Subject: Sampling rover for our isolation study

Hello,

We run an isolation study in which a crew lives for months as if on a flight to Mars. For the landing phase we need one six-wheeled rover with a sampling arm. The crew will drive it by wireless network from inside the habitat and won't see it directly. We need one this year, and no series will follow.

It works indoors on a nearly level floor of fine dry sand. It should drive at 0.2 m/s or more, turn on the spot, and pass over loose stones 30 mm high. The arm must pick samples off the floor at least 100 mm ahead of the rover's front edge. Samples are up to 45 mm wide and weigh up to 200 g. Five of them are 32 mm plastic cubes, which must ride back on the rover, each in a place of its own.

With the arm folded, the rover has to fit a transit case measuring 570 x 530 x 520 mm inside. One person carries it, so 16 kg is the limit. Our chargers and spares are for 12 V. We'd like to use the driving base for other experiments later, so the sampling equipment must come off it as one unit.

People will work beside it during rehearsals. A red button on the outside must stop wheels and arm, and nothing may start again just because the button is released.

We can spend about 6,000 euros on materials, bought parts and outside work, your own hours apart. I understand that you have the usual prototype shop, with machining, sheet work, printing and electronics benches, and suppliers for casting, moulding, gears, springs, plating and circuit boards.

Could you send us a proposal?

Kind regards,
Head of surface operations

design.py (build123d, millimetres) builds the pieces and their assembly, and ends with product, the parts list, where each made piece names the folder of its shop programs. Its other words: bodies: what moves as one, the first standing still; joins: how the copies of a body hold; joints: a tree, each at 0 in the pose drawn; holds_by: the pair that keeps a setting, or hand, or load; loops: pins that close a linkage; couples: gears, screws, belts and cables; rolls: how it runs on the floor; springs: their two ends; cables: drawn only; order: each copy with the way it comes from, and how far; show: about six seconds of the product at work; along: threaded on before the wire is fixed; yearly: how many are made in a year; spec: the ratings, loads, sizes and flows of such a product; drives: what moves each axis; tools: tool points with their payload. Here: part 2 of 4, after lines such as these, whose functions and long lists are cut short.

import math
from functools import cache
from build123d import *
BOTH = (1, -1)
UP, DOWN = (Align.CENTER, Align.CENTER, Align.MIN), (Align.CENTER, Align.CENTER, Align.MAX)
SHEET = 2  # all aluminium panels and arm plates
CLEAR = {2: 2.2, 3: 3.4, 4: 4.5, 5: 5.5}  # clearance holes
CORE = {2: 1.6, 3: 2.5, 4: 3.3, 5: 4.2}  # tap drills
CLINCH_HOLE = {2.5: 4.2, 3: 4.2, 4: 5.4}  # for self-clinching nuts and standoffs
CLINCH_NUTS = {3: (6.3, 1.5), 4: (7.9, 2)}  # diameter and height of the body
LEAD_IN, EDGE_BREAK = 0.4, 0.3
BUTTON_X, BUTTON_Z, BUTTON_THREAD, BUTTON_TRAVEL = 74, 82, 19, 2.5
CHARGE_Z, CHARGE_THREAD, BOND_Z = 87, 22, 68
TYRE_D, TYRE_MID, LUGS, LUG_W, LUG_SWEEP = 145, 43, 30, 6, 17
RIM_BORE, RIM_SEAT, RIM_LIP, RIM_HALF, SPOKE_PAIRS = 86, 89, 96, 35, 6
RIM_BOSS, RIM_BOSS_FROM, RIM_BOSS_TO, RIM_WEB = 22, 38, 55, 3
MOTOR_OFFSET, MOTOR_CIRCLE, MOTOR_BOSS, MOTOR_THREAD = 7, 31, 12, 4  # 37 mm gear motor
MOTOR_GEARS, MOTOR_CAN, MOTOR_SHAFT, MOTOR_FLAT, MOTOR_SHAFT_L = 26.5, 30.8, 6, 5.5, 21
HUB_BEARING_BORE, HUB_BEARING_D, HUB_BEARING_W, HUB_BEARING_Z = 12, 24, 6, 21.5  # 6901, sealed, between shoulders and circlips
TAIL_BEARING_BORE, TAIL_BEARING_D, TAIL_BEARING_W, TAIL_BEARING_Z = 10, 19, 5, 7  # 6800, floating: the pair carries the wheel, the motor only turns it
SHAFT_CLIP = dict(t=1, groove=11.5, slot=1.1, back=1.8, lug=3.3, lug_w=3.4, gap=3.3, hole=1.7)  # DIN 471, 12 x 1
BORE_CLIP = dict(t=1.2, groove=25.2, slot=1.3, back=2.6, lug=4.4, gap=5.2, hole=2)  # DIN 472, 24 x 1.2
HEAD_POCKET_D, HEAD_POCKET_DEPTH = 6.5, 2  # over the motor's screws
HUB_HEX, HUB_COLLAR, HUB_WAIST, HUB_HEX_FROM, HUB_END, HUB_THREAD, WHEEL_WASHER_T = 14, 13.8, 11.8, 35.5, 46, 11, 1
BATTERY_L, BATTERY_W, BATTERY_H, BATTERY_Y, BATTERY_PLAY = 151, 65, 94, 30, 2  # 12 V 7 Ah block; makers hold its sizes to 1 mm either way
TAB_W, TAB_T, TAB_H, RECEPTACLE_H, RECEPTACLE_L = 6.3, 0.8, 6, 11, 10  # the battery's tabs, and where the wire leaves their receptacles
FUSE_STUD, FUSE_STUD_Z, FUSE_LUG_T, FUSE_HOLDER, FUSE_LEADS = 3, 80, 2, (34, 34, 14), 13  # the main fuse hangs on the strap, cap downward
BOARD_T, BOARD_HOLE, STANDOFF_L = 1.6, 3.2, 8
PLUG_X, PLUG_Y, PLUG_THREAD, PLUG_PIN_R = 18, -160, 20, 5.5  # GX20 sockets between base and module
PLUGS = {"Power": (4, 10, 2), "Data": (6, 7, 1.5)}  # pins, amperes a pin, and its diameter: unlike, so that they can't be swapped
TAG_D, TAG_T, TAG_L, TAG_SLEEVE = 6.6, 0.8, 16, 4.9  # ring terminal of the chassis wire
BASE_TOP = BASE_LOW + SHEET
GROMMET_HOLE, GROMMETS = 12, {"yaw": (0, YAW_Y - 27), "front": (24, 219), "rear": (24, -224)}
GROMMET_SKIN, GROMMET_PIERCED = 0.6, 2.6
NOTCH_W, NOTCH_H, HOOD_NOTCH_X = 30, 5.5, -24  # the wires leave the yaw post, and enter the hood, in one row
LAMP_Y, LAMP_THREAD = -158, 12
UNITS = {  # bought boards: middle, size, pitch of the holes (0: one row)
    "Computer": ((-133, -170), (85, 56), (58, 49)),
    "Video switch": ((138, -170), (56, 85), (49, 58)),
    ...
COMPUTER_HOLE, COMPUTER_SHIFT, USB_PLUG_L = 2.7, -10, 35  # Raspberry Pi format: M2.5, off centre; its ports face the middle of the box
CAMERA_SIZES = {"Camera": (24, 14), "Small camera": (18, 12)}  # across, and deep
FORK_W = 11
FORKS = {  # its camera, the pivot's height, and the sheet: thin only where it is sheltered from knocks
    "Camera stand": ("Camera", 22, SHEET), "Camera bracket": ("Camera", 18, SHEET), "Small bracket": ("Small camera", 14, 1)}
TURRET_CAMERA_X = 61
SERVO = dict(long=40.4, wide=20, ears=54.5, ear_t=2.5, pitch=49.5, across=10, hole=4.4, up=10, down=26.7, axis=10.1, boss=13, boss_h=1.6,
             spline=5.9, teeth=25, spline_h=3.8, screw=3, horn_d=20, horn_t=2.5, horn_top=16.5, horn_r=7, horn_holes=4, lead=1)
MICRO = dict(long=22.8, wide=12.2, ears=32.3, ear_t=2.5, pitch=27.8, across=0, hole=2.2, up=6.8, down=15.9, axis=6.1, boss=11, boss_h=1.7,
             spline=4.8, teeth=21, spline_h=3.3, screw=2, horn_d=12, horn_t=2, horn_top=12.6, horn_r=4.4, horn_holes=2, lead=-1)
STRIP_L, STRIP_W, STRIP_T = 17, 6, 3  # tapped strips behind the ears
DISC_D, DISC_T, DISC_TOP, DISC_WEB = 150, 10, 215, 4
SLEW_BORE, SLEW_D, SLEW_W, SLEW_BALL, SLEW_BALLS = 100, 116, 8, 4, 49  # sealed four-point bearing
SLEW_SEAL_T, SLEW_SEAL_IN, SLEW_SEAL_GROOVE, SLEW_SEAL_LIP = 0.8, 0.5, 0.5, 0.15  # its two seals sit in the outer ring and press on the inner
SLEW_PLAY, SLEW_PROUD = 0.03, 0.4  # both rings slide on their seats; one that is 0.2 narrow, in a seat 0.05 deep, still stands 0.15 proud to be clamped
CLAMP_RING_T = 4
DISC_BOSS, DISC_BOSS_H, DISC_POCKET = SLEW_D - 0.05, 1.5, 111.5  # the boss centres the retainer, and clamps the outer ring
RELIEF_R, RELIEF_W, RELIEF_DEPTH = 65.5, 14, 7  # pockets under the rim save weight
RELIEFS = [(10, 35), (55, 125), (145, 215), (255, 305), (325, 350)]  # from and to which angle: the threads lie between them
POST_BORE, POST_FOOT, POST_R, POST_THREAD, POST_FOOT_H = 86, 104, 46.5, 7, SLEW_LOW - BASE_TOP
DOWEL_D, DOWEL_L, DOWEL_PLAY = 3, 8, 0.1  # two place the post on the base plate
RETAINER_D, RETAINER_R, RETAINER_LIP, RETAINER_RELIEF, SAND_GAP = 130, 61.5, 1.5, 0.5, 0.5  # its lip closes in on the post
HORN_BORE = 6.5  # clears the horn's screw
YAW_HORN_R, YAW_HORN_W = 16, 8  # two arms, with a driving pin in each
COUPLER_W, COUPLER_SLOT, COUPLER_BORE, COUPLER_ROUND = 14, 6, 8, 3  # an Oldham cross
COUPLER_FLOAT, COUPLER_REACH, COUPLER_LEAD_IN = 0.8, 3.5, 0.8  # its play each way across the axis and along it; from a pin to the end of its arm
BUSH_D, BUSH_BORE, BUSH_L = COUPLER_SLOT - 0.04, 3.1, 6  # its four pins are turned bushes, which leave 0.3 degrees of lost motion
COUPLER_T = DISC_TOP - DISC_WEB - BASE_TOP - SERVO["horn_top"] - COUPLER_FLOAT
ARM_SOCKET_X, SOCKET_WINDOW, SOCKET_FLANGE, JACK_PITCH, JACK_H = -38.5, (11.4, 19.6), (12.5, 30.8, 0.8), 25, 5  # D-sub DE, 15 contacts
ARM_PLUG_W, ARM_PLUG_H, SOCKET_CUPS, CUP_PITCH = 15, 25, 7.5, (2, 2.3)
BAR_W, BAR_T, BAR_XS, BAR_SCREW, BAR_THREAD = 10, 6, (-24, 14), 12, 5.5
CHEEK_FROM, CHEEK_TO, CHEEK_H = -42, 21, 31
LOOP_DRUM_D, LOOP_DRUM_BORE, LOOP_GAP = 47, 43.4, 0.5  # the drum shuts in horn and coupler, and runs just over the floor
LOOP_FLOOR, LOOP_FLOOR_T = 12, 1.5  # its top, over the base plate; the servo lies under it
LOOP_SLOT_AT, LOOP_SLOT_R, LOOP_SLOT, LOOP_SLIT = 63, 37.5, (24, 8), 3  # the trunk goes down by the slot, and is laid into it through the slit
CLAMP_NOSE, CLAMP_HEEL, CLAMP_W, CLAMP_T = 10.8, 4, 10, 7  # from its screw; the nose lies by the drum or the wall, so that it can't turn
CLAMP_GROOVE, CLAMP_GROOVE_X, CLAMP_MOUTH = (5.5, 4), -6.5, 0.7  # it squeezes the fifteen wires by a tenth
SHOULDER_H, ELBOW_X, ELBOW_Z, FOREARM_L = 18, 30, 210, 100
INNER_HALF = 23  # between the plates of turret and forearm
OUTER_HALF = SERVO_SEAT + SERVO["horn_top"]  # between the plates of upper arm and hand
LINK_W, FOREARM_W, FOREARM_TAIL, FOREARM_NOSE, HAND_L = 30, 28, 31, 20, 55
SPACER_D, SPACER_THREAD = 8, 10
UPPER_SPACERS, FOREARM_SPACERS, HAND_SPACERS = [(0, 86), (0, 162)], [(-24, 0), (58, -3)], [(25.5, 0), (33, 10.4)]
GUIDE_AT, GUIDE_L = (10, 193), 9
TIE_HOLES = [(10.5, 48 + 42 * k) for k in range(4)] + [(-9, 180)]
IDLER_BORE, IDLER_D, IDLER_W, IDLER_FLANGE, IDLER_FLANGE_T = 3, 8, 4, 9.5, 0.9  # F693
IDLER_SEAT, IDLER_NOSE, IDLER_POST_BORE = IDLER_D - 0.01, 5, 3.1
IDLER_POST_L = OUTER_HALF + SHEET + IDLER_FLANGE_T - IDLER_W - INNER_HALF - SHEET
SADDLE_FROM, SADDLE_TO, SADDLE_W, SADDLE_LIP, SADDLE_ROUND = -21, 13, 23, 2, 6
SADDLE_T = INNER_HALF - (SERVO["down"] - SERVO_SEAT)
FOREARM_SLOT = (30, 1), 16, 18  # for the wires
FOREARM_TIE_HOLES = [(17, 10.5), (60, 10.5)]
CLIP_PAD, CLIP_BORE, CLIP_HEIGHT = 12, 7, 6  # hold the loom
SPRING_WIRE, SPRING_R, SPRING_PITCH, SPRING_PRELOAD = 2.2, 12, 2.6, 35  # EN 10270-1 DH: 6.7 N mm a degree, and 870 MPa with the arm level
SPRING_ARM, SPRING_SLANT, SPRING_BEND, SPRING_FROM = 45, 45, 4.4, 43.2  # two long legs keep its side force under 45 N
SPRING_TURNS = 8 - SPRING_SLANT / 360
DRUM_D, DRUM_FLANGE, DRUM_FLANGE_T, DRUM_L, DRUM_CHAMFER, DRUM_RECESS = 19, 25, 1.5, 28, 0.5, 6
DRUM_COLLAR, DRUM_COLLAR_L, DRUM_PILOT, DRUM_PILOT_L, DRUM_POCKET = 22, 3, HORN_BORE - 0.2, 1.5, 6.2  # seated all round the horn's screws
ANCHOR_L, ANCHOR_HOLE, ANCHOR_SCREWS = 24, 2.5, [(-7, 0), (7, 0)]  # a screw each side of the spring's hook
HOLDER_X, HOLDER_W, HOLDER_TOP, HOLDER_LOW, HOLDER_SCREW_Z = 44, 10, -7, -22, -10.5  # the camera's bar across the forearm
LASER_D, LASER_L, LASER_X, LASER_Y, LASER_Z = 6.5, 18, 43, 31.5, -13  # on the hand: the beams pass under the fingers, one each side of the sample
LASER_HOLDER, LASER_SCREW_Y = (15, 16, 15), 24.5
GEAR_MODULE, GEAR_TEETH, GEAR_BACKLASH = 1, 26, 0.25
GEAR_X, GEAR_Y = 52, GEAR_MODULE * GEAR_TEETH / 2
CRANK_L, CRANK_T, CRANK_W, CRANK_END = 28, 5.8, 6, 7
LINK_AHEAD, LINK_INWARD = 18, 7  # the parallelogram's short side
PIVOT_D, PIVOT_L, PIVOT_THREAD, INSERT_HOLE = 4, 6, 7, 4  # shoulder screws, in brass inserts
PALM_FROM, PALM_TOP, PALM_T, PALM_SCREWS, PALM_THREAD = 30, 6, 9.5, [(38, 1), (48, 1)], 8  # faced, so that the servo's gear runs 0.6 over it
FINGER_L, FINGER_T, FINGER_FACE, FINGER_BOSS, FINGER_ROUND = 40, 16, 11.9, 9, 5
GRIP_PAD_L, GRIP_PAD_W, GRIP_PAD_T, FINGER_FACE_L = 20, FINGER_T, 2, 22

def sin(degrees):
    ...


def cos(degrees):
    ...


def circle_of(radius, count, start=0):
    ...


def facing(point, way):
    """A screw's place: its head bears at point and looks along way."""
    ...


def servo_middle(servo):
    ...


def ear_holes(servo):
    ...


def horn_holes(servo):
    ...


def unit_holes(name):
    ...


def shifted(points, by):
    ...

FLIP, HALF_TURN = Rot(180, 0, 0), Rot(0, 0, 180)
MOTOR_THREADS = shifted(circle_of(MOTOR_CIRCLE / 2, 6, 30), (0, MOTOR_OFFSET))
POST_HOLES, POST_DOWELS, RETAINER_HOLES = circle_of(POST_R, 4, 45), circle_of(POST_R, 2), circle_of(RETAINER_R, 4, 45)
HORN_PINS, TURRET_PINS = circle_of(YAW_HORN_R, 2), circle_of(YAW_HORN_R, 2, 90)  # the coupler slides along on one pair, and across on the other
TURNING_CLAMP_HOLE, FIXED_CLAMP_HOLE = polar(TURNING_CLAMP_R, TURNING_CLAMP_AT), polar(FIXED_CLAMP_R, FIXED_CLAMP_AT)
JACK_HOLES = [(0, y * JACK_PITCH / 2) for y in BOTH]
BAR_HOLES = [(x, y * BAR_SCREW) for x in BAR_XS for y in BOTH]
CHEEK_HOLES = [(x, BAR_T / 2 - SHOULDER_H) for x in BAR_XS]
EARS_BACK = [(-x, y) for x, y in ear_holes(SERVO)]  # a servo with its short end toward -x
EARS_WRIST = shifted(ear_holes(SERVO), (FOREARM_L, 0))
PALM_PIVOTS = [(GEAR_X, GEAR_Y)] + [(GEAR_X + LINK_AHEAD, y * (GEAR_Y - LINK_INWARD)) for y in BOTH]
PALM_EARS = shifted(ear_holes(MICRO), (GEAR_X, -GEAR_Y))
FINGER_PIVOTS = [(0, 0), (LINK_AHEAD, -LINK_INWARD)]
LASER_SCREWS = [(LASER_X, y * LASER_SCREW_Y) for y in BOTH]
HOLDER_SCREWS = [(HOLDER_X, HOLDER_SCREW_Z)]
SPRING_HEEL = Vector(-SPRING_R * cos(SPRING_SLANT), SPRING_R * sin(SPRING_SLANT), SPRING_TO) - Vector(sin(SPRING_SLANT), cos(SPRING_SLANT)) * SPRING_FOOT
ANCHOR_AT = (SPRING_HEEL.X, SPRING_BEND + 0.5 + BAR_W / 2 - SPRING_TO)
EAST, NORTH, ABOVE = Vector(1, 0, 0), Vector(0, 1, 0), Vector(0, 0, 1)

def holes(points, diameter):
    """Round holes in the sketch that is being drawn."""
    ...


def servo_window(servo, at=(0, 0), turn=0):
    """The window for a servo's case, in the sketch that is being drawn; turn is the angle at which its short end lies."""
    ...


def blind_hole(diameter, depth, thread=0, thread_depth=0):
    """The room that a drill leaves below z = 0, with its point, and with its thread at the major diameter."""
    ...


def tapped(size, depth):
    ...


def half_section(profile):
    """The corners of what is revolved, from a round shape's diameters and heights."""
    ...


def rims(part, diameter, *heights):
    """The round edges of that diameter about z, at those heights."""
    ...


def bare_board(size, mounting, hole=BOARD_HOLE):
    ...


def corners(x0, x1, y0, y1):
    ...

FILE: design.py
def camera_fork(name):
    kind, pivot, sheet = FORKS[name]
    leg = (CAMERA_SIZES[kind][0] + sheet) / 2
    with BuildPart() as fork:
        with BuildSketch(Plane.XZ):
            with BuildLine():
                FilletPolyline((-leg, pivot + FORK_W), (-leg, sheet / 2), (leg, sheet / 2), (leg, pivot + FORK_W), radius=1.5 * sheet)
            trace(line_width=sheet)
        extrude(amount=FORK_W / 2, both=True)
        with BuildSketch(Plane.YZ):  # round ends
            with Locations((0, pivot)):
                Rectangle(2 * FORK_W, 2 * FORK_W, align=(Align.CENTER, Align.MIN))
                Circle(FORK_W / 2, mode=Mode.SUBTRACT)
        extrude(amount=2 * leg, both=True, mode=Mode.SUBTRACT)
        with Locations(facing((0, 0, pivot), EAST)):
            Hole(CLEAR[2] / 2)
        Hole(CLEAR[3] / 2)
    return fork.part


def make_camera_stand():
    return camera_fork("Camera stand")


def make_camera_bracket():
    return camera_fork("Camera bracket")


def make_small_bracket():
    return camera_fork("Small bracket")


# ======== Turntable


POST_SEAT, POST_H, DOWEL_DEPTH = SLEW_BORE - SLEW_PLAY, POST_FOOT_H + SLEW_W - SLEW_PROUD, DOWEL_L - SHEET
RETAINER_SEAT, RETAINER_BORE, RETAINER_H = SLEW_D + SLEW_PLAY, POST_FOOT + 2 * SAND_GAP, RETAINER_LIP + SLEW_W + DISC_BOSS_H - SLEW_PROUD
DISC_THREAD, LOOP_DRUM_END = 6.8, BASE_TOP + LOOP_FLOOR + LOOP_GAP - DISC_TOP
LOOP_SLOT_PLACE = Rot(0, 0, LOOP_SLOT_AT) * Pos(LOOP_SLOT_R, 0)


def make_yaw_post():
    """It walls in the well: the servo lies under its floor, and the trunk's loop on it."""
    with BuildPart() as post:
        Cylinder(POST_FOOT / 2, POST_FOOT_H, align=UP)
        Cylinder(POST_SEAT / 2, POST_H, align=UP)  # g6 seat of the 100 x 116 x 8 bearing
        Hole(POST_BORE / 2)
        chamfer(rims(post, POST_SEAT, POST_H) + rims(post, POST_BORE, 0, POST_H) + rims(post, POST_FOOT, 0), LEAD_IN)
        with BuildSketch(Plane.XY.offset(LOOP_FLOOR)):
            Circle(POST_BORE / 2)
            holes([(0, 0)], LOOP_DRUM_BORE)
            holes([FIXED_CLAMP_HOLE], CLEAR[3])
            with Locations(LOOP_SLOT_PLACE):
                SlotOverall(*LOOP_SLOT, rotation=90, mode=Mode.SUBTRACT)
                Rectangle(LOOP_SLOT_R, LOOP_SLIT, align=(Align.MAX, Align.CENTER), mode=Mode.SUBTRACT)
        extrude(amount=-LOOP_FLOOR_T)
        Box(NOTCH_W, POST_FOOT, NOTCH_H, align=(Align.CENTER, Align.MAX, Align.MIN), mode=Mode.SUBTRACT)
        with Locations(*POST_HOLES):
            Hole(CORE[3] / 2)
            with Locations(FLIP, (0, 0, POST_H)):
                Cylinder(1.5, POST_THREAD, align=DOWN, mode=Mode.SUBTRACT)
        with Locations(*[Pos(x, y) * FLIP for x, y in POST_DOWELS]):
            add(blind_hole(DOWEL_D, DOWEL_DEPTH + 1), mode=Mode.SUBTRACT)  # H7
    return post.part


def make_clamp_ring():
    with BuildPart() as ring:
        with BuildSketch():
            Circle(POST_FOOT / 2)
            holes([(0, 0)], POST_BORE)
            holes(POST_HOLES, CLEAR[3])
        extrude(amount=CLAMP_RING_T)
    return ring.part


def make_trunk_clamp():
    """It is screwed to a face at z = 0, and presses the wires in its groove against that face."""
    with BuildPart() as clamp:
        with Locations((-CLAMP_NOSE, 0, 0)):
            Box(CLAMP_NOSE + CLAMP_HEEL, CLAMP_W, CLAMP_T, align=(Align.MIN, Align.CENTER, Align.MIN))
        with Locations((CLAMP_GROOVE_X, 0, 0)):
            Box(CLAMP_GROOVE[0], CLAMP_W, CLAMP_GROOVE[1], align=UP, mode=Mode.SUBTRACT)
        fillet(clamp.edges(Select.LAST).filter_by(Plane.XZ).filter_by(lambda edge: edge.center().Z > 0 and abs(edge.center().X - CLAMP_GROOVE_X) < CLAMP_GROOVE[0] / 2 + 0.1),
               CLAMP_MOUTH)
        Hole(INSERT_HOLE / 2)  # for an M3 heat-set insert
    return clamp.part


def retainer_bore():
    """Diameters and heights from the mouth down: G7 seat of the 100 x 116 x 8 bearing, a relief under its seal, and the lip."""
    return [(RETAINER_SEAT + 2 * EDGE_BREAK, RETAINER_H), (RETAINER_SEAT, RETAINER_H - EDGE_BREAK), (RETAINER_SEAT, RETAINER_LIP), (DISC_POCKET, RETAINER_LIP),
            (DISC_POCKET, RETAINER_LIP - RETAINER_RELIEF), (RETAINER_BORE, RETAINER_LIP - RETAINER_RELIEF), (RETAINER_BORE, 0)]


def make_bearing_retainer():
    with BuildPart() as retainer:
        Cylinder(RETAINER_D / 2, RETAINER_H, align=UP)
        with BuildSketch(Plane.XZ):
            Polygon(*half_section(retainer_bore()), align=None)
        revolve(axis=Axis.Z, mode=Mode.SUBTRACT)
        chamfer(rims(retainer, RETAINER_D, 0, RETAINER_H), LEAD_IN)
        with Locations(*RETAINER_HOLES):
            Hole(CLEAR[3] / 2)
    return retainer.part


def socket_window():
    with BuildSketch() as window:
        with Locations((ARM_SOCKET_X, 0)):
            RectangleRounded(*SOCKET_WINDOW, 3)
    return window.sketch


DISC_HOLES = BAR_HOLES + shifted(JACK_HOLES, (ARM_SOCKET_X, 0)) + [TURNING_CLAMP_HOLE]
DISC_THREADS = shifted(ANCHOR_SCREWS, ANCHOR_AT) + [(TURRET_CAMERA_X, 0)]


def make_turntable():
    low = -DISC_T - DISC_BOSS_H
    with BuildPart() as disc:
        Cylinder(DISC_D / 2, DISC_T, align=DOWN)
        Cylinder(DISC_BOSS / 2, -low, align=DOWN)
        with Locations((0, 0, low)):
            Cylinder(DISC_POCKET / 2, -low - DISC_WEB, align=UP, mode=Mode.SUBTRACT)
        with BuildSketch():  # the drum of the trunk's loop
            Circle(LOOP_DRUM_D / 2)
            holes([(0, 0)], LOOP_DRUM_BORE)
        extrude(amount=LOOP_DRUM_END)
        chamfer(rims(disc, DISC_D, 0, -DISC_T) + rims(disc, LOOP_DRUM_BORE, LOOP_DRUM_END), LEAD_IN)
        chamfer(rims(disc, DISC_BOSS, low) + rims(disc, LOOP_DRUM_D, LOOP_DRUM_END), EDGE_BREAK)
        with BuildSketch(Plane.XY.offset(-DISC_T)):
            for start, end in RELIEFS:
                SlotArc(Edge.make_circle(RELIEF_R, start_angle=start, end_angle=end), RELIEF_W)
        extrude(amount=RELIEF_DEPTH, dir=ABOVE, mode=Mode.SUBTRACT)
        extrude(socket_window(), amount=-DISC_WEB, mode=Mode.SUBTRACT)
        with Locations(*DISC_HOLES):
            Hole(CLEAR[3] / 2)
        with Locations(*TURRET_PINS):
            Hole(1.5)
        with Locations(*DISC_THREADS, *[Pos(x, y, -DISC_T) * FLIP for x, y in RETAINER_HOLES]):
            add(tapped(3, DISC_THREAD), mode=Mode.SUBTRACT)
    return disc.part


def make_yaw_coupler():
    """It floats between the horn and the turntable, so that the servo gives torque only, wherever its axis lies."""
    reach, slots = YAW_HORN_R + COUPLER_REACH, YAW_HORN_R - COUPLER_FLOAT + COUPLER_REACH
    with BuildPart() as coupler:
        with BuildSketch() as cross:
            for turn in (0, 90):
                Rectangle(2 * reach, COUPLER_W, rotation=turn)
            fillet(cross.vertices().sort_by_distance((0, 0, 0))[:4], COUPLER_ROUND)
            Circle(reach, mode=Mode.INTERSECT)
            with PolarLocations(slots, 4):
                SlotCenterToCenter(2 * COUPLER_REACH, COUPLER_SLOT, mode=Mode.SUBTRACT)
            holes([(0, 0)], COUPLER_BORE)
        extrude(amount=COUPLER_T)
        with BuildSketch(Plane.XY.offset(COUPLER_T)):  # leads in the turntable's pins, which come unseen
            with PolarLocations(slots, 4):
                SlotCenterToCenter(2 * COUPLER_REACH, COUPLER_SLOT + 2 * COUPLER_LEAD_IN)
        extrude(amount=-COUPLER_LEAD_IN, taper=45, mode=Mode.SUBTRACT)
    return coupler.part


def make_drive_bush():
    with BuildPart() as bush:
        Cylinder(BUSH_D / 2, BUSH_L, align=UP)  # h7
        chamfer(bush.edges().filter_by(GeomType.CIRCLE), EDGE_BREAK)
        Hole(BUSH_BORE / 2)
    return bush.part


def make_turret_bar():
    with BuildPart() as bar:
        Box(BAR_W, 2 * INNER_HALF, BAR_T)
        with Locations(*[(0, y * BAR_SCREW) for y in BOTH]):
            Hole(1.5)
        with Locations(*[facing((0, y * INNER_HALF, 0), NORTH * y) for y in BOTH]):
            add(tapped(3, BAR_THREAD), mode=Mode.SUBTRACT)
    return bar.part


def turret_cheek(driven):
    with BuildPart() as cheek:
        with BuildSketch() as outline:
            Polygon(*corners(CHEEK_FROM, CHEEK_TO, -SHOULDER_H, CHEEK_H - SHOULDER_H), align=None)
            fillet(outline.vertices().group_by(Axis.Y)[-1], 5)
            holes(CHEEK_HOLES + (ear_holes(SERVO) if driven else [(0, 0)]), CLEAR[3])
            if driven:
                servo_window(SERVO)
        extrude(amount=SHEET)
    return cheek.part


def make_right_cheek():
    return turret_cheek(True)


def make_left_cheek():
    return turret_cheek(False)


# ======== Arm


def outer_joints(driven, axes):
    """In the sketch of an outer plate: the horn's holes on the right, the F693 bearing's N7 seat on the left."""
    for axis in axes:
        holes([axis], HORN_BORE if driven else IDLER_SEAT)
        if driven:
            holes(shifted(horn_holes(SERVO), axis), CLEAR[3])


def upper_arm_plate(driven):
    half = LINK_W / 2
    knee_z = ELBOW_Z - ELBOW_X
    with BuildPart() as plate:
        with BuildSketch():
            with BuildLine():
                RadiusArc((half, 0), (-half, 0), half)
                Line((-half, 0), (-half, knee_z))
                RadiusArc((-half, knee_z), (ELBOW_X, ELBOW_Z + half), ELBOW_X + half)
                ThreePointArc((ELBOW_X, ELBOW_Z + half), (ELBOW_X + half, ELBOW_Z), (ELBOW_X, ELBOW_Z - half))
                RadiusArc((ELBOW_X, ELBOW_Z - half), (half, knee_z), half - ELBOW_X)
                Line((half, knee_z), (half, 0))
            make_face()
            outer_joints(driven, [(0, 0), (ELBOW_X, ELBOW_Z)])
            holes(UPPER_SPACERS + [GUIDE_AT], CLEAR[4])
            holes(TIE_HOLES, 2.5)
            if driven:
                holes([(-SPRING_R, SPRING_ARM)], SPRING_WIRE + 0.3)
        extrude(amount=SHEET)
    return plate.part


def make_right_upper_arm_plate():
    return upper_arm_plate(True)


def make_left_upper_arm_plate():
    return upper_arm_plate(False)


def forearm_plate(driven):
    with BuildPart() as plate:
        with BuildSketch():
            with Locations(((FOREARM_L + FOREARM_NOSE - FOREARM_TAIL) / 2, 0)):
                SlotOverall(FOREARM_TAIL + FOREARM_L + FOREARM_NOSE, FOREARM_W)
            holes(FOREARM_SPACERS, CLEAR[4])
            holes(HOLDER_SCREWS, CLEAR[3])
            if driven:
                servo_window(SERVO, turn=180)
                servo_window(SERVO, (FOREARM_L, 0))
                holes(EARS_BACK + EARS_WRIST, CLEAR[3])
            else:
                holes([(0, 0), (FOREARM_L, 0)], CLEAR[3])
                holes(FOREARM_TIE_HOLES, 2.5)
                with Locations(FOREARM_SLOT[0]):
                    RectangleRounded(*FOREARM_SLOT[1:], 4, mode=Mode.SUBTRACT)
        extrude(amount=SHEET)
    return plate.part


def make_right_forearm_plate():
    return forearm_plate(True)


def make_left_forearm_plate():
    return forearm_plate(False)


def hand_plate(driven):
    with BuildPart() as plate:
        with BuildSketch() as outline:
            Circle(LINK_W / 2)
            Rectangle(HAND_L, LINK_W, align=(Align.MIN, Align.CENTER))
            fillet(outline.vertices().group_by(Axis.X)[-1].sort_by(Axis.Y)[-1], 10)
            fillet(outline.vertices().group_by(Axis.X)[-1].sort_by(Axis.Y)[0], 3)
            outer_joints(driven, [(0, 0)])
            holes(HAND_SPACERS, CLEAR[4])
            holes(PALM_SCREWS, CLEAR[3])
        extrude(amount=SHEET)
    return plate.part


def make_right_hand_plate():
    return hand_plate(True)


def make_left_hand_plate():
    return hand_plate(False)


def link_spacer(length):
    with BuildPart() as spacer:
        Cylinder(SPACER_D / 2, length, align=UP)
        chamfer(spacer.edges().filter_by(GeomType.CIRCLE), EDGE_BREAK)
        with Locations(Pos(0, 0, length), FLIP):
            add(tapped(4, SPACER_THREAD), mode=Mode.SUBTRACT)
    return spacer.part


def make_long_spacer():
    return link_spacer(2 * OUTER_HALF)


def make_short_spacer():
    return link_spacer(2 * INNER_HALF)


def make_wire_guide():
    with BuildPart() as guide:
        Cylinder(SPACER_D / 2, GUIDE_L, align=UP)
        chamfer(guide.edges().filter_by(GeomType.CIRCLE), EDGE_BREAK)
        Hole(2)
    return guide.part


def make_idler_post():
    with BuildPart() as post:
        with BuildSketch(Plane.XZ):  # its nose bears on the inner ring only
            Polygon((0, 0), (SPACER_D / 2 - EDGE_BREAK, 0), (SPACER_D / 2, EDGE_BREAK), (SPACER_D / 2, IDLER_POST_L - 1 - (SPACER_D - IDLER_NOSE) / 2),
                    (IDLER_NOSE / 2, IDLER_POST_L - 1), (IDLER_NOSE / 2, IDLER_POST_L), (0, IDLER_POST_L), align=None)
        revolve(axis=Axis.Z)
        Hole(IDLER_POST_BORE / 2)
    return post.part


def make_clamp_strip():
    with BuildPart() as strip:
        with BuildSketch():
            RectangleRounded(STRIP_W, STRIP_L, 1)
            holes([(0, y * SERVO["across"] / 2) for y in BOTH], 3)
        extrude(amount=STRIP_T)
    return strip.part


def make_servo_saddle():
    """Fills the room between a servo's tail and the left plate, which lies on z = 0; its lips hold the case."""
    with BuildPart() as saddle:
        with BuildSketch(Plane.YZ.offset(SADDLE_FROM)) as section:
            Rectangle(SADDLE_W, SADDLE_T + SADDLE_LIP, align=(Align.CENTER, Align.MIN))
            fillet(section.vertices().group_by(Axis.Y)[0], SADDLE_ROUND)
            with Locations((0, SADDLE_T)):
                Rectangle(SERVO["wide"] + 0.3, SADDLE_LIP, align=(Align.CENTER, Align.MIN), mode=Mode.SUBTRACT)
        extrude(amount=SADDLE_TO - SADDLE_FROM)
        Hole(INSERT_HOLE / 2, 7)  # for an M3 heat-set insert
        Hole(CLEAR[3] / 2, 11)
    return saddle.part


def make_spring_drum():
    """Its collar stands on the upper arm's plate, at z = 0."""
    with BuildPart() as drum:
        Cylinder(DRUM_PILOT / 2, DRUM_PILOT_L, align=DOWN)
        Cylinder(DRUM_COLLAR / 2, DRUM_COLLAR_L, align=UP)
        Cylinder(DRUM_D / 2, DRUM_L, align=UP)
        with Locations((0, 0, DRUM_L)):
            Cylinder(DRUM_FLANGE / 2, DRUM_FLANGE_T, align=DOWN)
        chamfer(rims(drum, DRUM_FLANGE, DRUM_L), DRUM_CHAMFER)
        chamfer(rims(drum, DRUM_PILOT, -DRUM_PILOT_L) + rims(drum, DRUM_COLLAR, 0), EDGE_BREAK)
        with Locations((0, 0, DRUM_L)):
            CounterBoreHole(CLEAR[3] / 2, DRUM_POCKET / 2, DRUM_RECESS)
        with Locations(*horn_holes(SERVO)):
            Cylinder(DRUM_POCKET / 2, HEAD_POCKET_DEPTH, align=UP, mode=Mode.SUBTRACT)
    return drum.part


SPRING_HOOK, SPRING_KNEE = Vector(-SPRING_R, SPRING_ARM, OUTER_HALF - 3), Vector(-SPRING_R, SPRING_ARM, SPRING_FROM)
SPRING_TOE = Vector(SPRING_HEEL.X, SPRING_HEEL.Y, -ANCHOR_AT[1] - BAR_W / 2)


def make_shoulder_spring():
    """A torsion spring about z: a hook in the upper arm's plate, a leg down to the coil, and a leg that slants back to a hook in the anchor."""
    arcs = 4 * math.ceil(SPRING_TURNS)
    turns = [SPRING_TURNS * k / (2 * arcs) for k in range(2 * arcs + 1)]
    coil = [(-SPRING_R * cos(360 * turn), -SPRING_R * sin(360 * turn), SPRING_FROM + turn * SPRING_PITCH) for turn in turns]
    with BuildPart() as spring:
        with BuildSketch(Plane(SPRING_HOOK)):
            Circle(SPRING_WIRE / 2)
        with BuildLine():
            FilletPolyline(SPRING_HOOK, SPRING_KNEE, coil[0], radius=SPRING_BEND)
            for k in range(arcs):
                ThreePointArc(*coil[2 * k:2 * k + 3])
            FilletPolyline(coil[-1], SPRING_HEEL, SPRING_TOE, radius=SPRING_BEND)
        sweep()
    return spring.part


def make_spring_anchor():
    with BuildPart() as anchor:
        Box(ANCHOR_L, BAR_W, BAR_T, align=UP)
        with Locations(*ANCHOR_SCREWS):
            Hole(CLEAR[3] / 2)
        with Locations(facing((0, 0, BAR_T / 2), NORTH)):
            Hole(ANCHOR_HOLE / 2)
    return anchor.part


HOLDER_THREAD = 8


def make_camera_holder():
    """A bar across the forearm, along y."""
    with BuildPart() as holder:
        with Locations((0, 0, HOLDER_TOP)):
            Box(HOLDER_W, 2 * INNER_HALF, HOLDER_TOP - HOLDER_LOW, align=DOWN)
        with Locations((0, 0, HOLDER_TOP), *[facing((0, y * INNER_HALF, HOLDER_SCREW_Z), NORTH * y) for y in BOTH]):
            add(tapped(3, HOLDER_THREAD), mode=Mode.SUBTRACT)
    return holder.part


LASER_BORE_AT = (0, LASER_Y - OUTER_HALF, LASER_Z - PALM_TOP + PALM_T)


def make_laser_holder():
    """It fills the corner under the palm, at z = 0, against a hand plate, at y = 0; turned round it serves the other side."""
    with BuildPart() as holder:
        Box(*LASER_HOLDER, align=(Align.CENTER, Align.MAX, Align.MAX))
        with Locations(facing(LASER_BORE_AT, EAST)):
            Hole(LASER_D / 2)
        with Locations((0, LASER_SCREW_Y - OUTER_HALF)):
            Hole(CLEAR[3] / 2)
    return holder.part


# ======== Gripper

PALM_SIDE_HOLES = [((x, y * OUTER_HALF, z - PALM_TOP + PALM_T), NORTH * y) for x, z in PALM_SCREWS for y in BOTH]

def make_palm():
    half = [(PALM_FROM, OUTER_HALF), (GEAR_X + 2, OUTER_HALF), (GEAR_X + 2, 28), (GEAR_X + 13, 19), (GEAR_X + LINK_AHEAD + 4.5, 9)]
    with BuildPart() as palm:
        with BuildSketch():
            Polygon(*[(x, -y) for x, y in half], *half[::-1], align=None)
            servo_window(MICRO, (GEAR_X, -GEAR_Y))
            holes(PALM_PIVOTS, INSERT_HOLE)
            holes(PALM_EARS, 2)
            holes(LASER_SCREWS, 3)
        extrude(amount=PALM_T)
        with Locations(*[facing(*hole) for hole in PALM_SIDE_HOLES]):
            add(tapped(3, PALM_THREAD), mode=Mode.SUBTRACT)
    return palm.part


def tooth_gap():
    """One gap about +x, 20 degree pressure angle: each flank is the arc through three points of its involute, and the root is round."""
    pitch_r = GEAR_MODULE * GEAR_TEETH / 2
    base_r, past_tip = pitch_r * cos(20), pitch_r + 1.2 * GEAR_MODULE

    def flank(radius, side):
        pressure = math.acos(min(base_r / radius, 1))
        half = (math.pi * GEAR_MODULE + GEAR_BACKLASH) / 4 / pitch_r - math.tan(math.radians(20)) + math.radians(20) + math.tan(pressure) - pressure
        return radius * math.cos(half), side * radius * math.sin(half)

    with BuildSketch() as gap:
        with BuildLine():
            for side in BOTH:
                ThreePointArc(flank(base_r, side), flank(pitch_r, side), flank(past_tip, side))
            Line(flank(past_tip, 1), flank(past_tip, -1))
            ThreePointArc(flank(base_r, 1), (pitch_r - 1.35 * GEAR_MODULE, 0), flank(base_r, -1))
        make_face()
    return gap.sketch


def make_gear_crank():
    """The teeth stand a quarter of a pitch off the arm, so that two of these mesh with their arms opposite each other."""
    with BuildPart() as crank:
        with BuildSketch():
            Circle(GEAR_Y + GEAR_MODULE)
            with Locations(*[Rot(0, 0, (k + 0.75) * 360 / GEAR_TEETH) for k in range(1, GEAR_TEETH - 2)]):
                add(tooth_gap(), mode=Mode.SUBTRACT)
            Rectangle(CRANK_L, CRANK_W, align=(Align.MIN, Align.CENTER))
            with Locations((CRANK_L, 0)):
                Circle(CRANK_END / 2)
            holes([(0, 0), (CRANK_L, 0)], PIVOT_D)
            holes(horn_holes(MICRO), CLEAR[2])
        extrude(amount=CRANK_T)
    return crank.part


def make_finger_link():
    with BuildPart() as link:
        with BuildSketch():
            with Locations((CRANK_L / 2, 0)):
                SlotCenterToCenter(CRANK_L, CRANK_END)
            holes([(0, 0), (CRANK_L, 0)], PIVOT_D)
        extrude(amount=CRANK_T)
    return link.part


def make_finger():
    """The left finger, from its crank's pivot along x; turned over it is the right one."""
    boss = FINGER_BOSS / 2
    with BuildPart() as finger:
        with BuildSketch():
            with BuildLine():
                heel = ThreePointArc((boss * cos(78), boss * sin(78)), (-boss, 0), (boss * cos(242), boss * sin(242)))
                Polyline(heel @ 1, (FINGER_L - FINGER_FACE_L, -FINGER_FACE), (FINGER_L, -FINGER_FACE), (FINGER_L, -7), (LINK_AHEAD + 3, 0), heel @ 0)
            make_face()
            holes(FINGER_PIVOTS, INSERT_HOLE)
        extrude(amount=FINGER_T / 2, both=True)
        with BuildSketch(Plane.XZ):  # the rounded tip
            with Locations((FINGER_L, 0)):
                RectangleRounded(2 * FINGER_L, FINGER_T, FINGER_ROUND, align=(Align.MAX, Align.CENTER))
        extrude(amount=FINGER_L, both=True, mode=Mode.INTERSECT)
    return finger.part


def make_grip_pad():
    with BuildPart() as pad:
        with BuildSketch():
            RectangleRounded(GRIP_PAD_L, GRIP_PAD_W, FINGER_ROUND)
        extrude(amount=GRIP_PAD_T)
    return pad.part


# ======== Bought units

SIDEWALL = [(48.2, 35), (52.5, 37), (57, 37.4)]  # radius, and width from the tyre's middle
CROWN = [(62, 35.4), (66, 30), (68.3, 17), (69, 6)]
LINING = [(48, 29), (49.5, 31), (55, 34), (60, 32.5), (63.3, 27.5), (65.4, 16), (66, 6)]
TREAD = [(TYRE_D / 2, -2), (TYRE_D / 2, 4), (72.2, 11), (70.7, 12), (72.1, 13), (71.3, 23), (69.7, 24), (71, 25), (69.6, 32), (65.8, 37),
         (60.5, 38.5), (58, 35.8), (61, 33.6), (64.8, 29), (67, 15), (67.5, -2)]


def make_tyre():
    seat, bead = RIM_SEAT / 2, RIM_HALF - 2
    with BuildPart(mode=Mode.PRIVATE) as lug:
        with BuildSketch(Plane.XZ.rotated((0, 0, -30))):
            Polygon(*TREAD, align=None)
        revolve(axis=Axis.Z, revolution_arc=60)
        with BuildSketch(Plane.YZ):  # one arm of a chevron
            Polygon((-LUG_W / 2, -1), (LUG_W / 2, -1), (LUG_SWEEP + LUG_W / 2, 40), (LUG_SWEEP - LUG_W / 2, 40), align=None)
        extrude(amount=TYRE_D, mode=Mode.INTERSECT)
    with BuildPart() as tyre:
        with BuildSketch(Plane.XZ):
            with BuildLine():
                for side in BOTH:
                    ThreePointArc(*[(r, side * w) for r, w in SIDEWALL])
                for half in ([SIDEWALL[-1], *CROWN], [SIDEWALL[0], (SIDEWALL[0][0], bead), (seat, bead), (seat, LINING[0][1]), *LINING]):
                    Polyline(*half, *[(r, -w) for r, w in half[::-1]])
            make_face()
        revolve(axis=Axis.Z)
        arms = (lug.part, lug.part.mirror(Plane.XY))
        add([arms[k % 2].rotate(Axis.Z, 93 + k * 180 / LUGS, transform=True) for k in range(2 * LUGS)])
    return tyre.part


def make_tyre_foam():
    half = [(RIM_SEAT / 2, 28), (59, 28), (63.5, 22), (65.2, 12)]
    with BuildPart() as foam:
        with BuildSketch(Plane.XZ):
            Polygon(*[(r, -w) for r, w in half], *half[::-1], align=None)
        revolve(axis=Axis.Z)
    return foam.part


def make_rim():
    near, far, bore, boss = TYRE_MID - RIM_HALF, TYRE_MID + RIM_HALF, RIM_BORE / 2, RIM_BOSS / 2
    with BuildPart() as rim:
        with BuildSketch(Plane.XZ):
            Polygon((bore, near), (RIM_LIP / 2, near), (RIM_LIP / 2, near + 2), (RIM_SEAT / 2, near + 2), (RIM_SEAT / 2, far - 2), (RIM_LIP / 2, far - 2),
                    (RIM_LIP / 2, far), (bore + 2, far), (bore, far - 3), align=None)  # barrel and lips
            Polygon((boss - 1, RIM_BOSS_FROM + 2), (bore + 1, 28), (bore + 1, 30), (boss - 1, RIM_BOSS_FROM + 4), align=None)  # dish
            Polygon(*corners(0, boss, RIM_BOSS_FROM, RIM_BOSS_TO), align=None)
        revolve(axis=Axis.Z)
        spokes = [Rot(0, 0, 360 * k / SPOKE_PAIRS) * Pos(0, side * 1.5) * Rot(0, 0, side * 7) * Plane.XZ.location for k in range(SPOKE_PAIRS) for side in BOTH]
        with BuildSketch(*[Plane(spoke) for spoke in spokes]):
            Polygon((boss - 2, RIM_BOSS_FROM + 3), (bore + 0.5, 29), (bore + 0.5, 42), (boss - 2, RIM_BOSS_TO - 1), align=None)
        extrude(amount=0.8, both=True)
        with BuildSketch(Plane.XY.offset(RIM_BOSS_FROM)):
            RegularPolygon(HUB_HEX / 2 + 0.05, 6, major_radius=False)
        extrude(amount=HUB_END - RIM_BOSS_FROM, mode=Mode.SUBTRACT)
        with Locations((0, 0, RIM_BOSS_TO)):
            CounterBoreHole(CLEAR[5] / 2, 6, RIM_BOSS_TO - HUB_END - RIM_WEB)
    return rim.part


MOTOR_BACK = MOTOR_GEARS + MOTOR_CAN
MOTOR_PLUG = (0, MOTOR_OFFSET + 11, -MOTOR_BACK - 9.5)


def make_gear_motor():
    with BuildPart() as motor:
        with Locations((0, MOTOR_OFFSET, 0)):
            Cylinder(37 / 2, MOTOR_GEARS, align=DOWN)
            Cylinder(34.5 / 2, MOTOR_BACK, align=DOWN)
        fillet(motor.edges().filter_by(GeomType.CIRCLE).group_by(Axis.Z)[0], 2)
        with Locations((0, MOTOR_OFFSET, -MOTOR_BACK)):
            Cylinder(7, 13, align=DOWN)  # the encoder's magnet
            with Locations((0, 0, -2.5)):
                Cylinder(16.25, 1.6, align=DOWN)  # its board
        with Locations(MOTOR_PLUG):
            Box(15, 6, 7, align=UP)  # keyed socket for six wires
        with Locations(*MOTOR_THREADS):
            Hole(1.5, MOTOR_THREAD)
        Cylinder(MOTOR_BOSS / 2, 6, align=UP)
        Hole(MOTOR_SHAFT / 2 + 0.03, 6)
    return motor.part


def make_motor_shaft():
    with BuildPart() as shaft:
        with Locations((0, 0, MOTOR_SHAFT_L)):
            Cylinder(MOTOR_SHAFT / 2 - 0.005, MOTOR_SHAFT_L + 5.9, align=DOWN)
        chamfer(shaft.edges().group_by(Axis.Z)[-1], 0.5)
        with Locations((0, MOTOR_FLAT, MOTOR_SHAFT_L)):
            Box(MOTOR_SHAFT, MOTOR_SHAFT, 12, align=DOWN, mode=Mode.SUBTRACT)
    return shaft.part


def sleeve(bore, outside, length, flange=0, flange_t=0):
    with BuildPart() as ring:
        Cylinder(outside / 2, length, align=UP)
        if flange:
            with Locations((0, 0, length)):
                Cylinder(flange / 2, flange_t, align=DOWN)
        Hole(bore / 2)
    return ring.part


def make_hub_bearing_outer():
    return sleeve(16, HUB_BEARING_D, HUB_BEARING_W)


def make_hub_bearing_inner():
    return sleeve(HUB_BEARING_BORE, 15.8, HUB_BEARING_W)


def make_tail_bearing_outer():
    return sleeve(13.1, TAIL_BEARING_D, TAIL_BEARING_W)


def make_tail_bearing_inner():
    return sleeve(TAIL_BEARING_BORE, 12.9, TAIL_BEARING_W)


def make_shaft_circlip():
    clip, inner = SHAFT_CLIP, SHAFT_CLIP["groove"] / 2
    aside, outer = (clip["gap"] + clip["lug_w"]) / 2, inner + clip["lug"]
    with BuildPart() as ring:
        with BuildSketch():
            with Locations((0, 0.2 * clip["back"])):
                Circle(inner + 0.8 * clip["back"])  # it thins toward its lugs
            with Locations(*[(x * aside, -0.6 * inner) for x in BOTH]):
                Rectangle(clip["lug_w"], outer, align=(Align.CENTER, Align.MAX))
            Circle(outer, mode=Mode.INTERSECT)
            Circle(inner, mode=Mode.SUBTRACT)
            Rectangle(clip["gap"], 2 * outer, align=(Align.CENTER, Align.MAX), mode=Mode.SUBTRACT)
            holes([(x * aside, -math.sqrt((outer - clip["hole"]) ** 2 - aside ** 2)) for x in BOTH], clip["hole"])
        extrude(amount=clip["t"])
    return ring.part


def make_bore_circlip():
    clip, outer = BORE_CLIP, BORE_CLIP["groove"] / 2
    aside, reach = clip["gap"] / 2 + clip["hole"], outer - clip["lug"] + clip["hole"]
    turn = math.degrees(math.asin(aside / reach))
    with BuildPart() as ring:
        with BuildSketch():
            Circle(outer + clip["back"])
            with Locations((0, -0.2 * clip["back"])):
                Circle(outer - 0.8 * clip["back"], mode=Mode.SUBTRACT)  # it thins toward its lugs
            with Locations(*[Rot(0, 0, x * turn) * Pos(-x * clip["gap"] / 4, -outer) for x in BOTH]):
                Rectangle(2 * clip["hole"] + clip["gap"] / 2, 2 * clip["lug"])
            Circle(outer, mode=Mode.INTERSECT)
            Rectangle(clip["gap"], 2 * outer, align=(Align.CENTER, Align.MAX), mode=Mode.SUBTRACT)
            holes([(x * aside, -reach * cos(turn)) for x in BOTH], clip["hole"])
        extrude(amount=clip["t"])
    return ring.part


def make_idler_bearing_outer():
    return sleeve(5.8, IDLER_D, IDLER_W, IDLER_FLANGE, IDLER_FLANGE_T)


def make_idler_bearing_inner():
    return sleeve(IDLER_BORE, 5.7, IDLER_W)


SLEW_PITCH, SLEW_GAP = (SLEW_BORE + SLEW_D) / 2, 0.6 * SLEW_BALL
SLEW_SEAL_D, SLEW_SEALS = SLEW_PITCH + SLEW_GAP + 2 * SLEW_SEAL_GROOVE, (SLEW_SEAL_IN, SLEW_W - SLEW_SEAL_IN - SLEW_SEAL_T)


def slew_ring(bore, outside):
    with BuildPart() as ring:
        with BuildSketch(Plane.XZ) as section:
            Polygon(*corners(bore / 2, outside / 2, 0, SLEW_W), align=None)
            chamfer(section.vertices(), 0.3)
            holes([(SLEW_PITCH / 2, SLEW_W / 2)], 1.04 * SLEW_BALL)
        revolve(axis=Axis.Z)
        with Locations(*[(0, 0, z) for z in SLEW_SEALS]):
            add(sleeve(SLEW_PITCH, SLEW_SEAL_D, SLEW_SEAL_T), mode=Mode.SUBTRACT)
    return ring.part


def make_yaw_bearing_outer():
    return slew_ring(SLEW_PITCH + SLEW_GAP, SLEW_D)


def make_yaw_bearing_inner():
    return slew_ring(SLEW_BORE, SLEW_PITCH - SLEW_GAP)


def make_yaw_bearing_seal():
    return sleeve(SLEW_PITCH - SLEW_GAP - 2 * SLEW_SEAL_LIP, SLEW_SEAL_D, SLEW_SEAL_T)


def make_yaw_bearing_balls():
    with BuildPart() as balls:
        with BuildSketch(Plane.XZ):  # the cage
            with Locations((SLEW_PITCH / 2, SLEW_W / 2 + 0.2 * SLEW_BALL)):
                Rectangle(0.35 * SLEW_BALL, 0.8 * SLEW_BALL)
        revolve(axis=Axis.Z)
        with Locations(*[(x, y, SLEW_W / 2) for x, y in circle_of(SLEW_PITCH / 2, SLEW_BALLS)]):
            Sphere(SLEW_BALL / 2)
    return balls.part


def servo_lead(servo):
    """Where the lead leaves the case."""
    return servo_middle(servo) + servo["lead"] * servo["long"] / 2, 0, 4 - servo["down"]


def spline_top(servo):
    return servo["up"] + servo["boss_h"] + servo["spline_h"]


def servo_case(servo):
    middle, collar = servo_middle(servo), servo["up"] + servo["boss_h"]
    with BuildPart() as case:
        with BuildSketch(Plane.XY.offset(-servo["down"])):
            with Locations((middle, 0)):
                RectangleRounded(servo["long"], servo["wide"], servo["wide"] / 20)
        extrude(amount=servo["up"] + servo["down"])
        with BuildSketch(Plane.XY.offset(0.6 * servo["up"]), Plane.XY.offset(-0.25 * servo["down"]), Plane.XY.offset(-0.7 * servo["down"])):  # seams
            with Locations((middle, 0)):
                Rectangle(servo["long"] + 1, servo["wide"] + 1)
                RectangleRounded(servo["long"] - 0.5, servo["wide"] - 0.5, servo["wide"] / 20, mode=Mode.SUBTRACT)
        extrude(amount=0.25, mode=Mode.SUBTRACT)
        with BuildSketch():
            with Locations((middle, 0)):
                RectangleRounded(servo["ears"], servo["wide"], 0.08 * servo["wide"])
            holes(ear_holes(servo), servo["hole"])
        extrude(amount=servo["ear_t"])
        with BuildSketch(Plane.XY.offset(servo["up"])):  # collar and gear cover
            Circle(servo["boss"] / 2)
            with Locations((-0.6 * servo["boss"], 0)):
                Circle(servo["wide"] / 4)
        extrude(amount=servo["boss_h"])
        with Locations((0, 0, collar)):
            Hole(servo["spline"] / 2 + 0.05, 3)
    return case.part


def spline_section(servo):
    tips = circle_of(servo["spline"] / 2, servo["teeth"])
    roots = circle_of(0.45 * servo["spline"], servo["teeth"], 180 / servo["teeth"])
    with BuildSketch() as section:
        Polygon(*[point for pair in zip(tips, roots) for point in pair], align=None)
    return section.sketch


def servo_output(servo):
    with BuildPart() as output:
        with BuildSketch(Plane.XY.offset(spline_top(servo))):
            add(spline_section(servo))
        extrude(amount=-servo["spline_h"])
        with Locations((0, 0, spline_top(servo) - servo["spline_h"])):
            Cylinder(servo["spline"] / 2, 2.9, align=DOWN)
        with Locations((0, 0, spline_top(servo))):
            Hole(servo["screw"] / 2, servo["spline_h"] + 2)
    return output.part


def servo_horn(servo, arms=False):
    """An aluminium horn on the output's spline, round or with two arms, with tapped holes."""
    with BuildPart() as horn:
        with BuildSketch(Plane.XY.offset(servo["horn_top"])):
            Circle(servo["boss" if arms else "horn_d"] / 2)
            if arms:
                SlotCenterToCenter(2 * YAW_HORN_R, YAW_HORN_W)
        extrude(amount=-servo["horn_t"])
        with Locations((0, 0, servo["horn_top"])):
            Cylinder(servo["spline"] / 2 + 0.9, servo["horn_top"] - servo["up"] - servo["boss_h"] - 0.5, align=DOWN)
        with BuildSketch(Plane.XY.offset(spline_top(servo))):
            add(spline_section(servo))
        extrude(amount=-servo["spline_h"], mode=Mode.SUBTRACT)
        Hole(CLEAR[servo["screw"]] / 2)
        with Locations(*(HORN_PINS if arms else horn_holes(servo))):
            Hole(servo["screw"] / 2)
    return horn.part


def miniature_camera(width, depth):
    """It looks along +y and tilts about x."""
    with BuildPart() as camera:
        Box(width, depth, width)
        fillet(camera.edges().filter_by(Axis.Y), 1.5)
        with Locations(facing((0, depth / 2, 0), NORTH)):
            Cylinder(0.29 * width, 1.5, align=UP)
            Cone(0.23 * width, 0.17 * width, 3.5, align=UP)
        with Locations(facing((0, depth / 2 + 3.5, 0), NORTH)):
            Hole(0.1 * width, 1)  # the lens
        with Locations(*[facing((x * width / 2, 0, 0), EAST * x) for x in BOTH]):
            Hole(1, 4)
    return camera.part


def make_camera():
    return miniature_camera(*CAMERA_SIZES["Camera"])


def make_small_camera():
    return miniature_camera(*CAMERA_SIZES["Small camera"])


def make_laser():
    with BuildPart() as laser:
        Cylinder(LASER_D / 2 - 0.02, LASER_L, align=UP)
        chamfer(laser.edges().filter_by(GeomType.CIRCLE), 0.3)
        with Locations((0, 0, LASER_L)):
            Hole(1.5, 1.5)
    return laser.part


def barrel(thread, length, head, head_h, edge):
    """What a panel fitting has of its own: a head on z = 0 and a threaded barrel below."""
    with BuildPart() as fitting:
        Cylinder(head / 2, head_h, align=UP)
        fillet(fitting.edges().group_by(Axis.Z)[-1], edge)
        Cylinder(thread / 2, length, align=DOWN)
    return fitting.part


BUTTON_COLLAR, BUTTON_CAP, BUTTON_DEPTH = 7, 16, 30


def make_button_body():
    with BuildPart() as body:
        add(barrel(BUTTON_THREAD, 16, 22, BUTTON_COLLAR, 0.8))
        Cylinder(BUTTON_THREAD / 2 - 1, BUTTON_DEPTH, align=DOWN)  # switch block
        with Locations(*[(x * 4.75, 0, -BUTTON_DEPTH) for x in BOTH]):
            Box(0.5, 2.8, 7, align=DOWN)
        with Locations((0, 0, BUTTON_COLLAR)):
            Cylinder(BUTTON_CAP / 2 + 0.1, 3 + BUTTON_TRAVEL, align=DOWN, mode=Mode.SUBTRACT)
    return body.part


def make_button_cap():
    with BuildPart() as cap:
        with Locations((0, 0, BUTTON_COLLAR - 3)):
            Cylinder(BUTTON_CAP / 2, 8, align=UP)
        fillet(cap.edges().group_by(Axis.Z)[-1], 1.5)
    return cap.part


def make_charging_socket():
    with BuildPart() as socket:
        add(barrel(CHARGE_THREAD, 26, 30, 2.5, 1))
        Cylinder(11, 4.5, align=UP)  # dust cap
        with Locations((0, 6, 4.5)):
            Box(8, 3, 1.5, align=UP)
        with Locations(*[(x * 5, 0, -26) for x in BOTH]):
            Box(0.8, 6.3, 8, align=DOWN)
    return socket.part


def make_lamp():
    with BuildPart() as lamp:
        add(barrel(LAMP_THREAD, 20, 15, 7, 5))
        Cylinder(8.5, 1.5, align=UP)
    return lamp.part


def plug_pins(kind):
    pins = PLUGS[kind][0]
    ring = min(pins, 5)
    return circle_of(PLUG_PIN_R, ring, 90 + 180 / ring) + [(0, 0)] * (pins - ring)


def panel_socket(kind):
    with BuildPart() as socket:
        Cylinder(12, 2.5, align=DOWN)
        Cylinder(PLUG_THREAD / 2, 8.5, align=DOWN)
        Cylinder(PLUG_THREAD / 2, 13, align=UP)
        chamfer(socket.edges().group_by(Axis.Z)[-1], LEAD_IN)
        with BuildSketch(Plane.XY.offset(1)):
            Circle(8.5)
            with Locations((0, 8.5)):
                Rectangle(2.2, 1.2)  # keyway
        extrude(amount=12, mode=Mode.SUBTRACT)
        with Locations(*plug_pins(kind)):
            Cylinder(PLUGS[kind][2] / 2, 11, align=UP)
            Cylinder(PLUGS[kind][2] / 2, 13.5, align=DOWN)
    return socket.part


def cable_plug(kind):
    with BuildPart() as plug:
        with BuildSketch(Plane.XZ):  # sleeve, screwed ring, body and cable clamp
            Polygon((0, 0), (8.35, 0), (8.35, 12), (PLUG_THREAD / 2, 12), (PLUG_THREAD / 2, 3.5), (11.75, 3.5), (11.75, 15.6), (10.5, 15.6), (10.5, 34),
                    (7, 37), (7, 45), (0, 45), align=None)
        revolve(axis=Axis.Z)
        with Locations((0, 0, 41.5)):
            Box(21, 5, 5)
        with Locations(*plug_pins(kind)):
            Cylinder(PLUGS[kind][2] / 2 + 0.03, 11, align=UP, mode=Mode.SUBTRACT)
    return plug.part


SHELL, SHELL_H = (7.9, 16.3), 6


def make_arm_socket():
    with BuildPart() as socket:
        with BuildSketch():
            RectangleRounded(*SOCKET_FLANGE[:2], 1)
            holes(JACK_HOLES, 3.1)
        extrude(amount=SOCKET_FLANGE[2])
        with BuildSketch():
            RectangleRounded(*SHELL, 2.5)
        extrude(amount=SOCKET_FLANGE[2] + SHELL_H)
        with BuildSketch():
            RectangleRounded(*[size - 0.4 for size in SOCKET_WINDOW], 3)
        extrude(amount=-DISC_WEB)
        with GridLocations(*CUP_PITCH, 3, 5):
            Cylinder(0.6, SOCKET_CUPS, align=DOWN)
    return socket.part


def make_jack_post():
    with BuildPart() as post:
        add(hexagon(5, JACK_H, 3))
        Cylinder(1.5, 8, align=DOWN)
        Cylinder(2, 0.5, align=UP)
    return post.part


def make_arm_plug():
    """Its hood stands on the jack posts, at z = 0, and its two thumb screws go into them."""
    half, shoulder, neck = SOCKET_FLANGE[1] / 2, 12, 7
    with BuildPart() as plug:
        with BuildSketch(Plane.YZ):
            side = [(half, 0), (half, shoulder), (neck + 2, shoulder), (neck, ARM_PLUG_H)]
            Polygon(*side, *[(-y, z) for y, z in side[::-1]], align=None)
        extrude(amount=ARM_PLUG_W / 2, both=True)
        with BuildSketch():
            RectangleRounded(*[size + 1.2 for size in SHELL], 3)
        extrude(amount=0.3 - JACK_H)
        with BuildSketch(Plane.XY.offset(-JACK_H)):
            RectangleRounded(*[size + 0.2 for size in SHELL], 2.5)
        extrude(amount=SHELL_H + 0.2, mode=Mode.SUBTRACT)
        with Locations(*JACK_HOLES):
            Cylinder(2.5, ARM_PLUG_H - 4, align=UP)
            Cylinder(1.5, JACK_H - 1.5, align=DOWN)
    return plug.part


BATTERY_TABS = [(-BATTERY_L / 2 + 12, y * 22, BATTERY_H) for y in (-1, 1)]  # plus, minus


def make_battery():
    with BuildPart() as battery:
        Box(BATTERY_L, BATTERY_W, BATTERY_H, align=UP)
        fillet(battery.edges().filter_by(Axis.Z), 3)
        with Locations(*BATTERY_TABS):
            Box(TAB_T, TAB_W, TAB_H, align=UP)
    return battery.part


def make_tab_receptacle():
    with BuildPart() as receptacle:
        Box(4.5, TAB_W + 3, RECEPTACLE_H, align=UP)
        with Locations(facing((0, -RECEPTACLE_L, RECEPTACLE_H), NORTH)):
            Cylinder(3.3, RECEPTACLE_L + TAB_W, align=UP)
        Box(TAB_T - 0.04, TAB_W + 0.2, TAB_H + 1, align=UP, mode=Mode.SUBTRACT)  # its spring grips the tab
    return receptacle.part


FUSE_LUG = 12


def make_fuse_holder():
    """Its lug lies on z = 0, and its cap is toward -y."""
    wide, long, thick = FUSE_HOLDER
    with BuildPart() as holder:
        with BuildSketch():
            RectangleRounded(FUSE_LUG, FUSE_LUG + 6, 3)
            holes([(0, 0)], CLEAR[3])
        extrude(amount=FUSE_LUG_T)
        with BuildSketch():
            with Locations((0, -FUSE_LUG / 2 - long / 2 - 1)):
                RectangleRounded(wide, long, 3)
        extrude(amount=thick)
    return holder.part


def make_stud():
    with BuildPart() as stud:
        Cylinder(FUSE_STUD / 2, 8, align=UP)
        chamfer(stud.edges().group_by(Axis.Z)[-1], 0.36)
    return stud.part


UNIT_PARTS = {  # sockets, chips and heat sinks: x, y, length, width, height
    "Computer": [(36, 19, 17, 13, 15.5), (36, 1, 17, 13, 15.5), (34, -18, 21, 16, 13.5), (-15, 3, 14, 14, 6), (COMPUTER_SHIFT, 24.5, 51, 5, 8.5)],
    "Video switch": [*[(-17.5 + 7 * k, 38, 6, 5, 7) for k in range(6)], (0, 0, 14, 14, 2), (-22, 0, 9, 12, 7), (0, -38, 8, 6, 7)],
    "Radio": [(0, 4, 22, 28, 4), (0, -17, 9, 7, 7)],
    "Servo converter": [(0, 0, 34, 30, 16), (-26, 0, 9, 14, 11), (26, 0, 9, 14, 11)],
    "Logic converter": [(0, 0, 12, 12, 8), (-13, 0, 7, 10, 9), (13, 0, 7, 10, 9)],
}


def bought_board(name):
    with BuildPart() as unit:
        add(bare_board(UNITS[name][1], unit_holes(name), COMPUTER_HOLE if name == "Computer" else BOARD_HOLE))
        for x, y, *size in UNIT_PARTS[name]:
            with Locations((x, y, BOARD_T)):
                Box(*size, align=UP)
    return unit.part


def make_ring_terminal():
    with BuildPart() as tag:
        with BuildSketch():
            Circle(TAG_D / 2)
            Rectangle(TAG_D, 3, align=(Align.MIN, Align.CENTER))
            holes([(0, 0)], 3.2)
        extrude(amount=TAG_T)
        with Locations(facing((TAG_L, 0, TAG_SLEEVE / 2 - 0.3), EAST)):
            Cylinder(TAG_SLEEVE / 2, TAG_L - 5.5, align=DOWN)
    return tag.part


def make_cable_clip():
    """A pad on z = 0, and a split ring along y."""
    with BuildPart() as clip:
        Box(CLIP_PAD, CLIP_PAD, CLIP_HEIGHT - CLIP_BORE / 2 - 0.8, align=UP)
        with BuildSketch(Plane.XZ):
            with Locations((0, CLIP_HEIGHT)):
                Circle(CLIP_BORE / 2 + 1)
                Circle(CLIP_BORE / 2, mode=Mode.SUBTRACT)
                Rectangle(0.8, CLIP_BORE, align=(Align.CENTER, Align.MIN), mode=Mode.SUBTRACT)
        extrude(amount=CLIP_PAD / 4, both=True)
    return clip.part


def blind_grommet(panel):
    with BuildPart() as grommet:
        with Locations((0, 0, panel), (0, 0, -2)):
            Cylinder(8, 2, align=UP)
        fillet(grommet.edges().filter_by(GeomType.CIRCLE), 0.8)
        Cylinder(GROMMET_HOLE / 2, panel, align=UP)
        Hole(4)
        with Locations((0, 0, panel / 2)):
            Cylinder(4, GROMMET_SKIN)
        Hole(GROMMET_PIERCED / 2)
    return grommet.part


def hexagon(flats, length, bore):
    with BuildPart() as nut:
        with BuildSketch():
            RegularPolygon(flats / 2, 6, major_radius=False)
            holes([(0, 0)], bore)
        extrude(amount=length)
    return nut.part


def make_insert():
    with BuildPart() as insert:
        Cylinder(INSERT_HOLE / 2, 6, align=DOWN)
        Hole(1.5)
    return insert.part


def clinch_nut(size):
    body, height = CLINCH_NUTS[size]
    with BuildPart() as nut:
        Cylinder(body / 2, height, align=UP)
        Cylinder(CLINCH_HOLE[size] / 2, 0.9, align=DOWN)
        Hole(size / 2)
    return nut.part


def button_screw(size, length):
    """ISO 7380."""
    head, height, key = {2.5: (4.7, 1.4, 1.5), 3: (5.7, 1.65, 2), 4: (7.6, 2.2, 2.5)}[size]
    with BuildPart() as screw:
        with BuildSketch(Plane.XZ):
            with BuildLine():
                Polyline((0.27 * head, height), (0, height), (0, -length), (0.38 * size, -length), (size / 2, 0.12 * size - length), (size / 2, 0),
                         (head / 2, 0), (head / 2, 0.15 * height))
                RadiusArc((head / 2, 0.15 * height), (0.27 * head, height), -0.55 * head)
            make_face()
        revolve(axis=Axis.Z)
        with BuildSketch(Plane.XY.offset(height)):
            RegularPolygon(key / 2, 6, major_radius=False)
        extrude(amount=-0.6 * height, mode=Mode.SUBTRACT)
    return screw.part


def cap_screw(size, length, shoulder=0):
    """ISO 4762, or with a ground shoulder from z = 0 up to the head."""
    head, key = (7, 2) if shoulder else {2: (3.8, 1.5), 5: (8.5, 4)}[size]
    with BuildPart() as screw:
        with Locations((0, 0, shoulder)):
            Cylinder(head / 2, size, align=UP)
        Cylinder(size / 2, length, align=DOWN)
        if shoulder:
            Cylinder(PIVOT_D / 2 - 0.02, shoulder, align=UP)
        chamfer(screw.edges().group_by(Axis.Z)[0] + screw.edges().group_by(Axis.Z)[-1], 0.1 * size)
        with BuildSketch(Plane.XY.offset(shoulder + size)):
            RegularPolygon(key / 2, 6, major_radius=False)
        extrude(amount=-0.55 * size, mode=Mode.SUBTRACT)
    return screw.part


def set_screw(size, length):
    """ISO 4026."""
    with BuildPart() as screw:
        Cylinder(size / 2, length, align=DOWN)
        chamfer(screw.edges().group_by(Axis.Z)[0], 0.12 * size)
        with BuildSketch():
            RegularPolygon(size / 4, 6, major_radius=False)
        extrude(amount=-0.39 * length, mode=Mode.SUBTRACT)
    return screw.part


def make_dowel():
    """ISO 2338."""
    with BuildPart() as dowel:
        Cylinder(DOWEL_D / 2, DOWEL_L, align=UP)
        chamfer(dowel.edges().filter_by(GeomType.CIRCLE), EDGE_BREAK)
    return dowel.part


# ======== Where each copy goes, and in which order

PLACES, BODIES, JOINS = {}, {"rover": []}, []
TRAVEL, SCREW_TRAVEL = 500, 12


def xyz(vector):
    return [round(value, 3) + 0.0 for value in vector]


def spot(place, *local):
    return (place * Pos(*local)).position


def heading(place, local=ABOVE):
    return spot(place, *local) - place.position
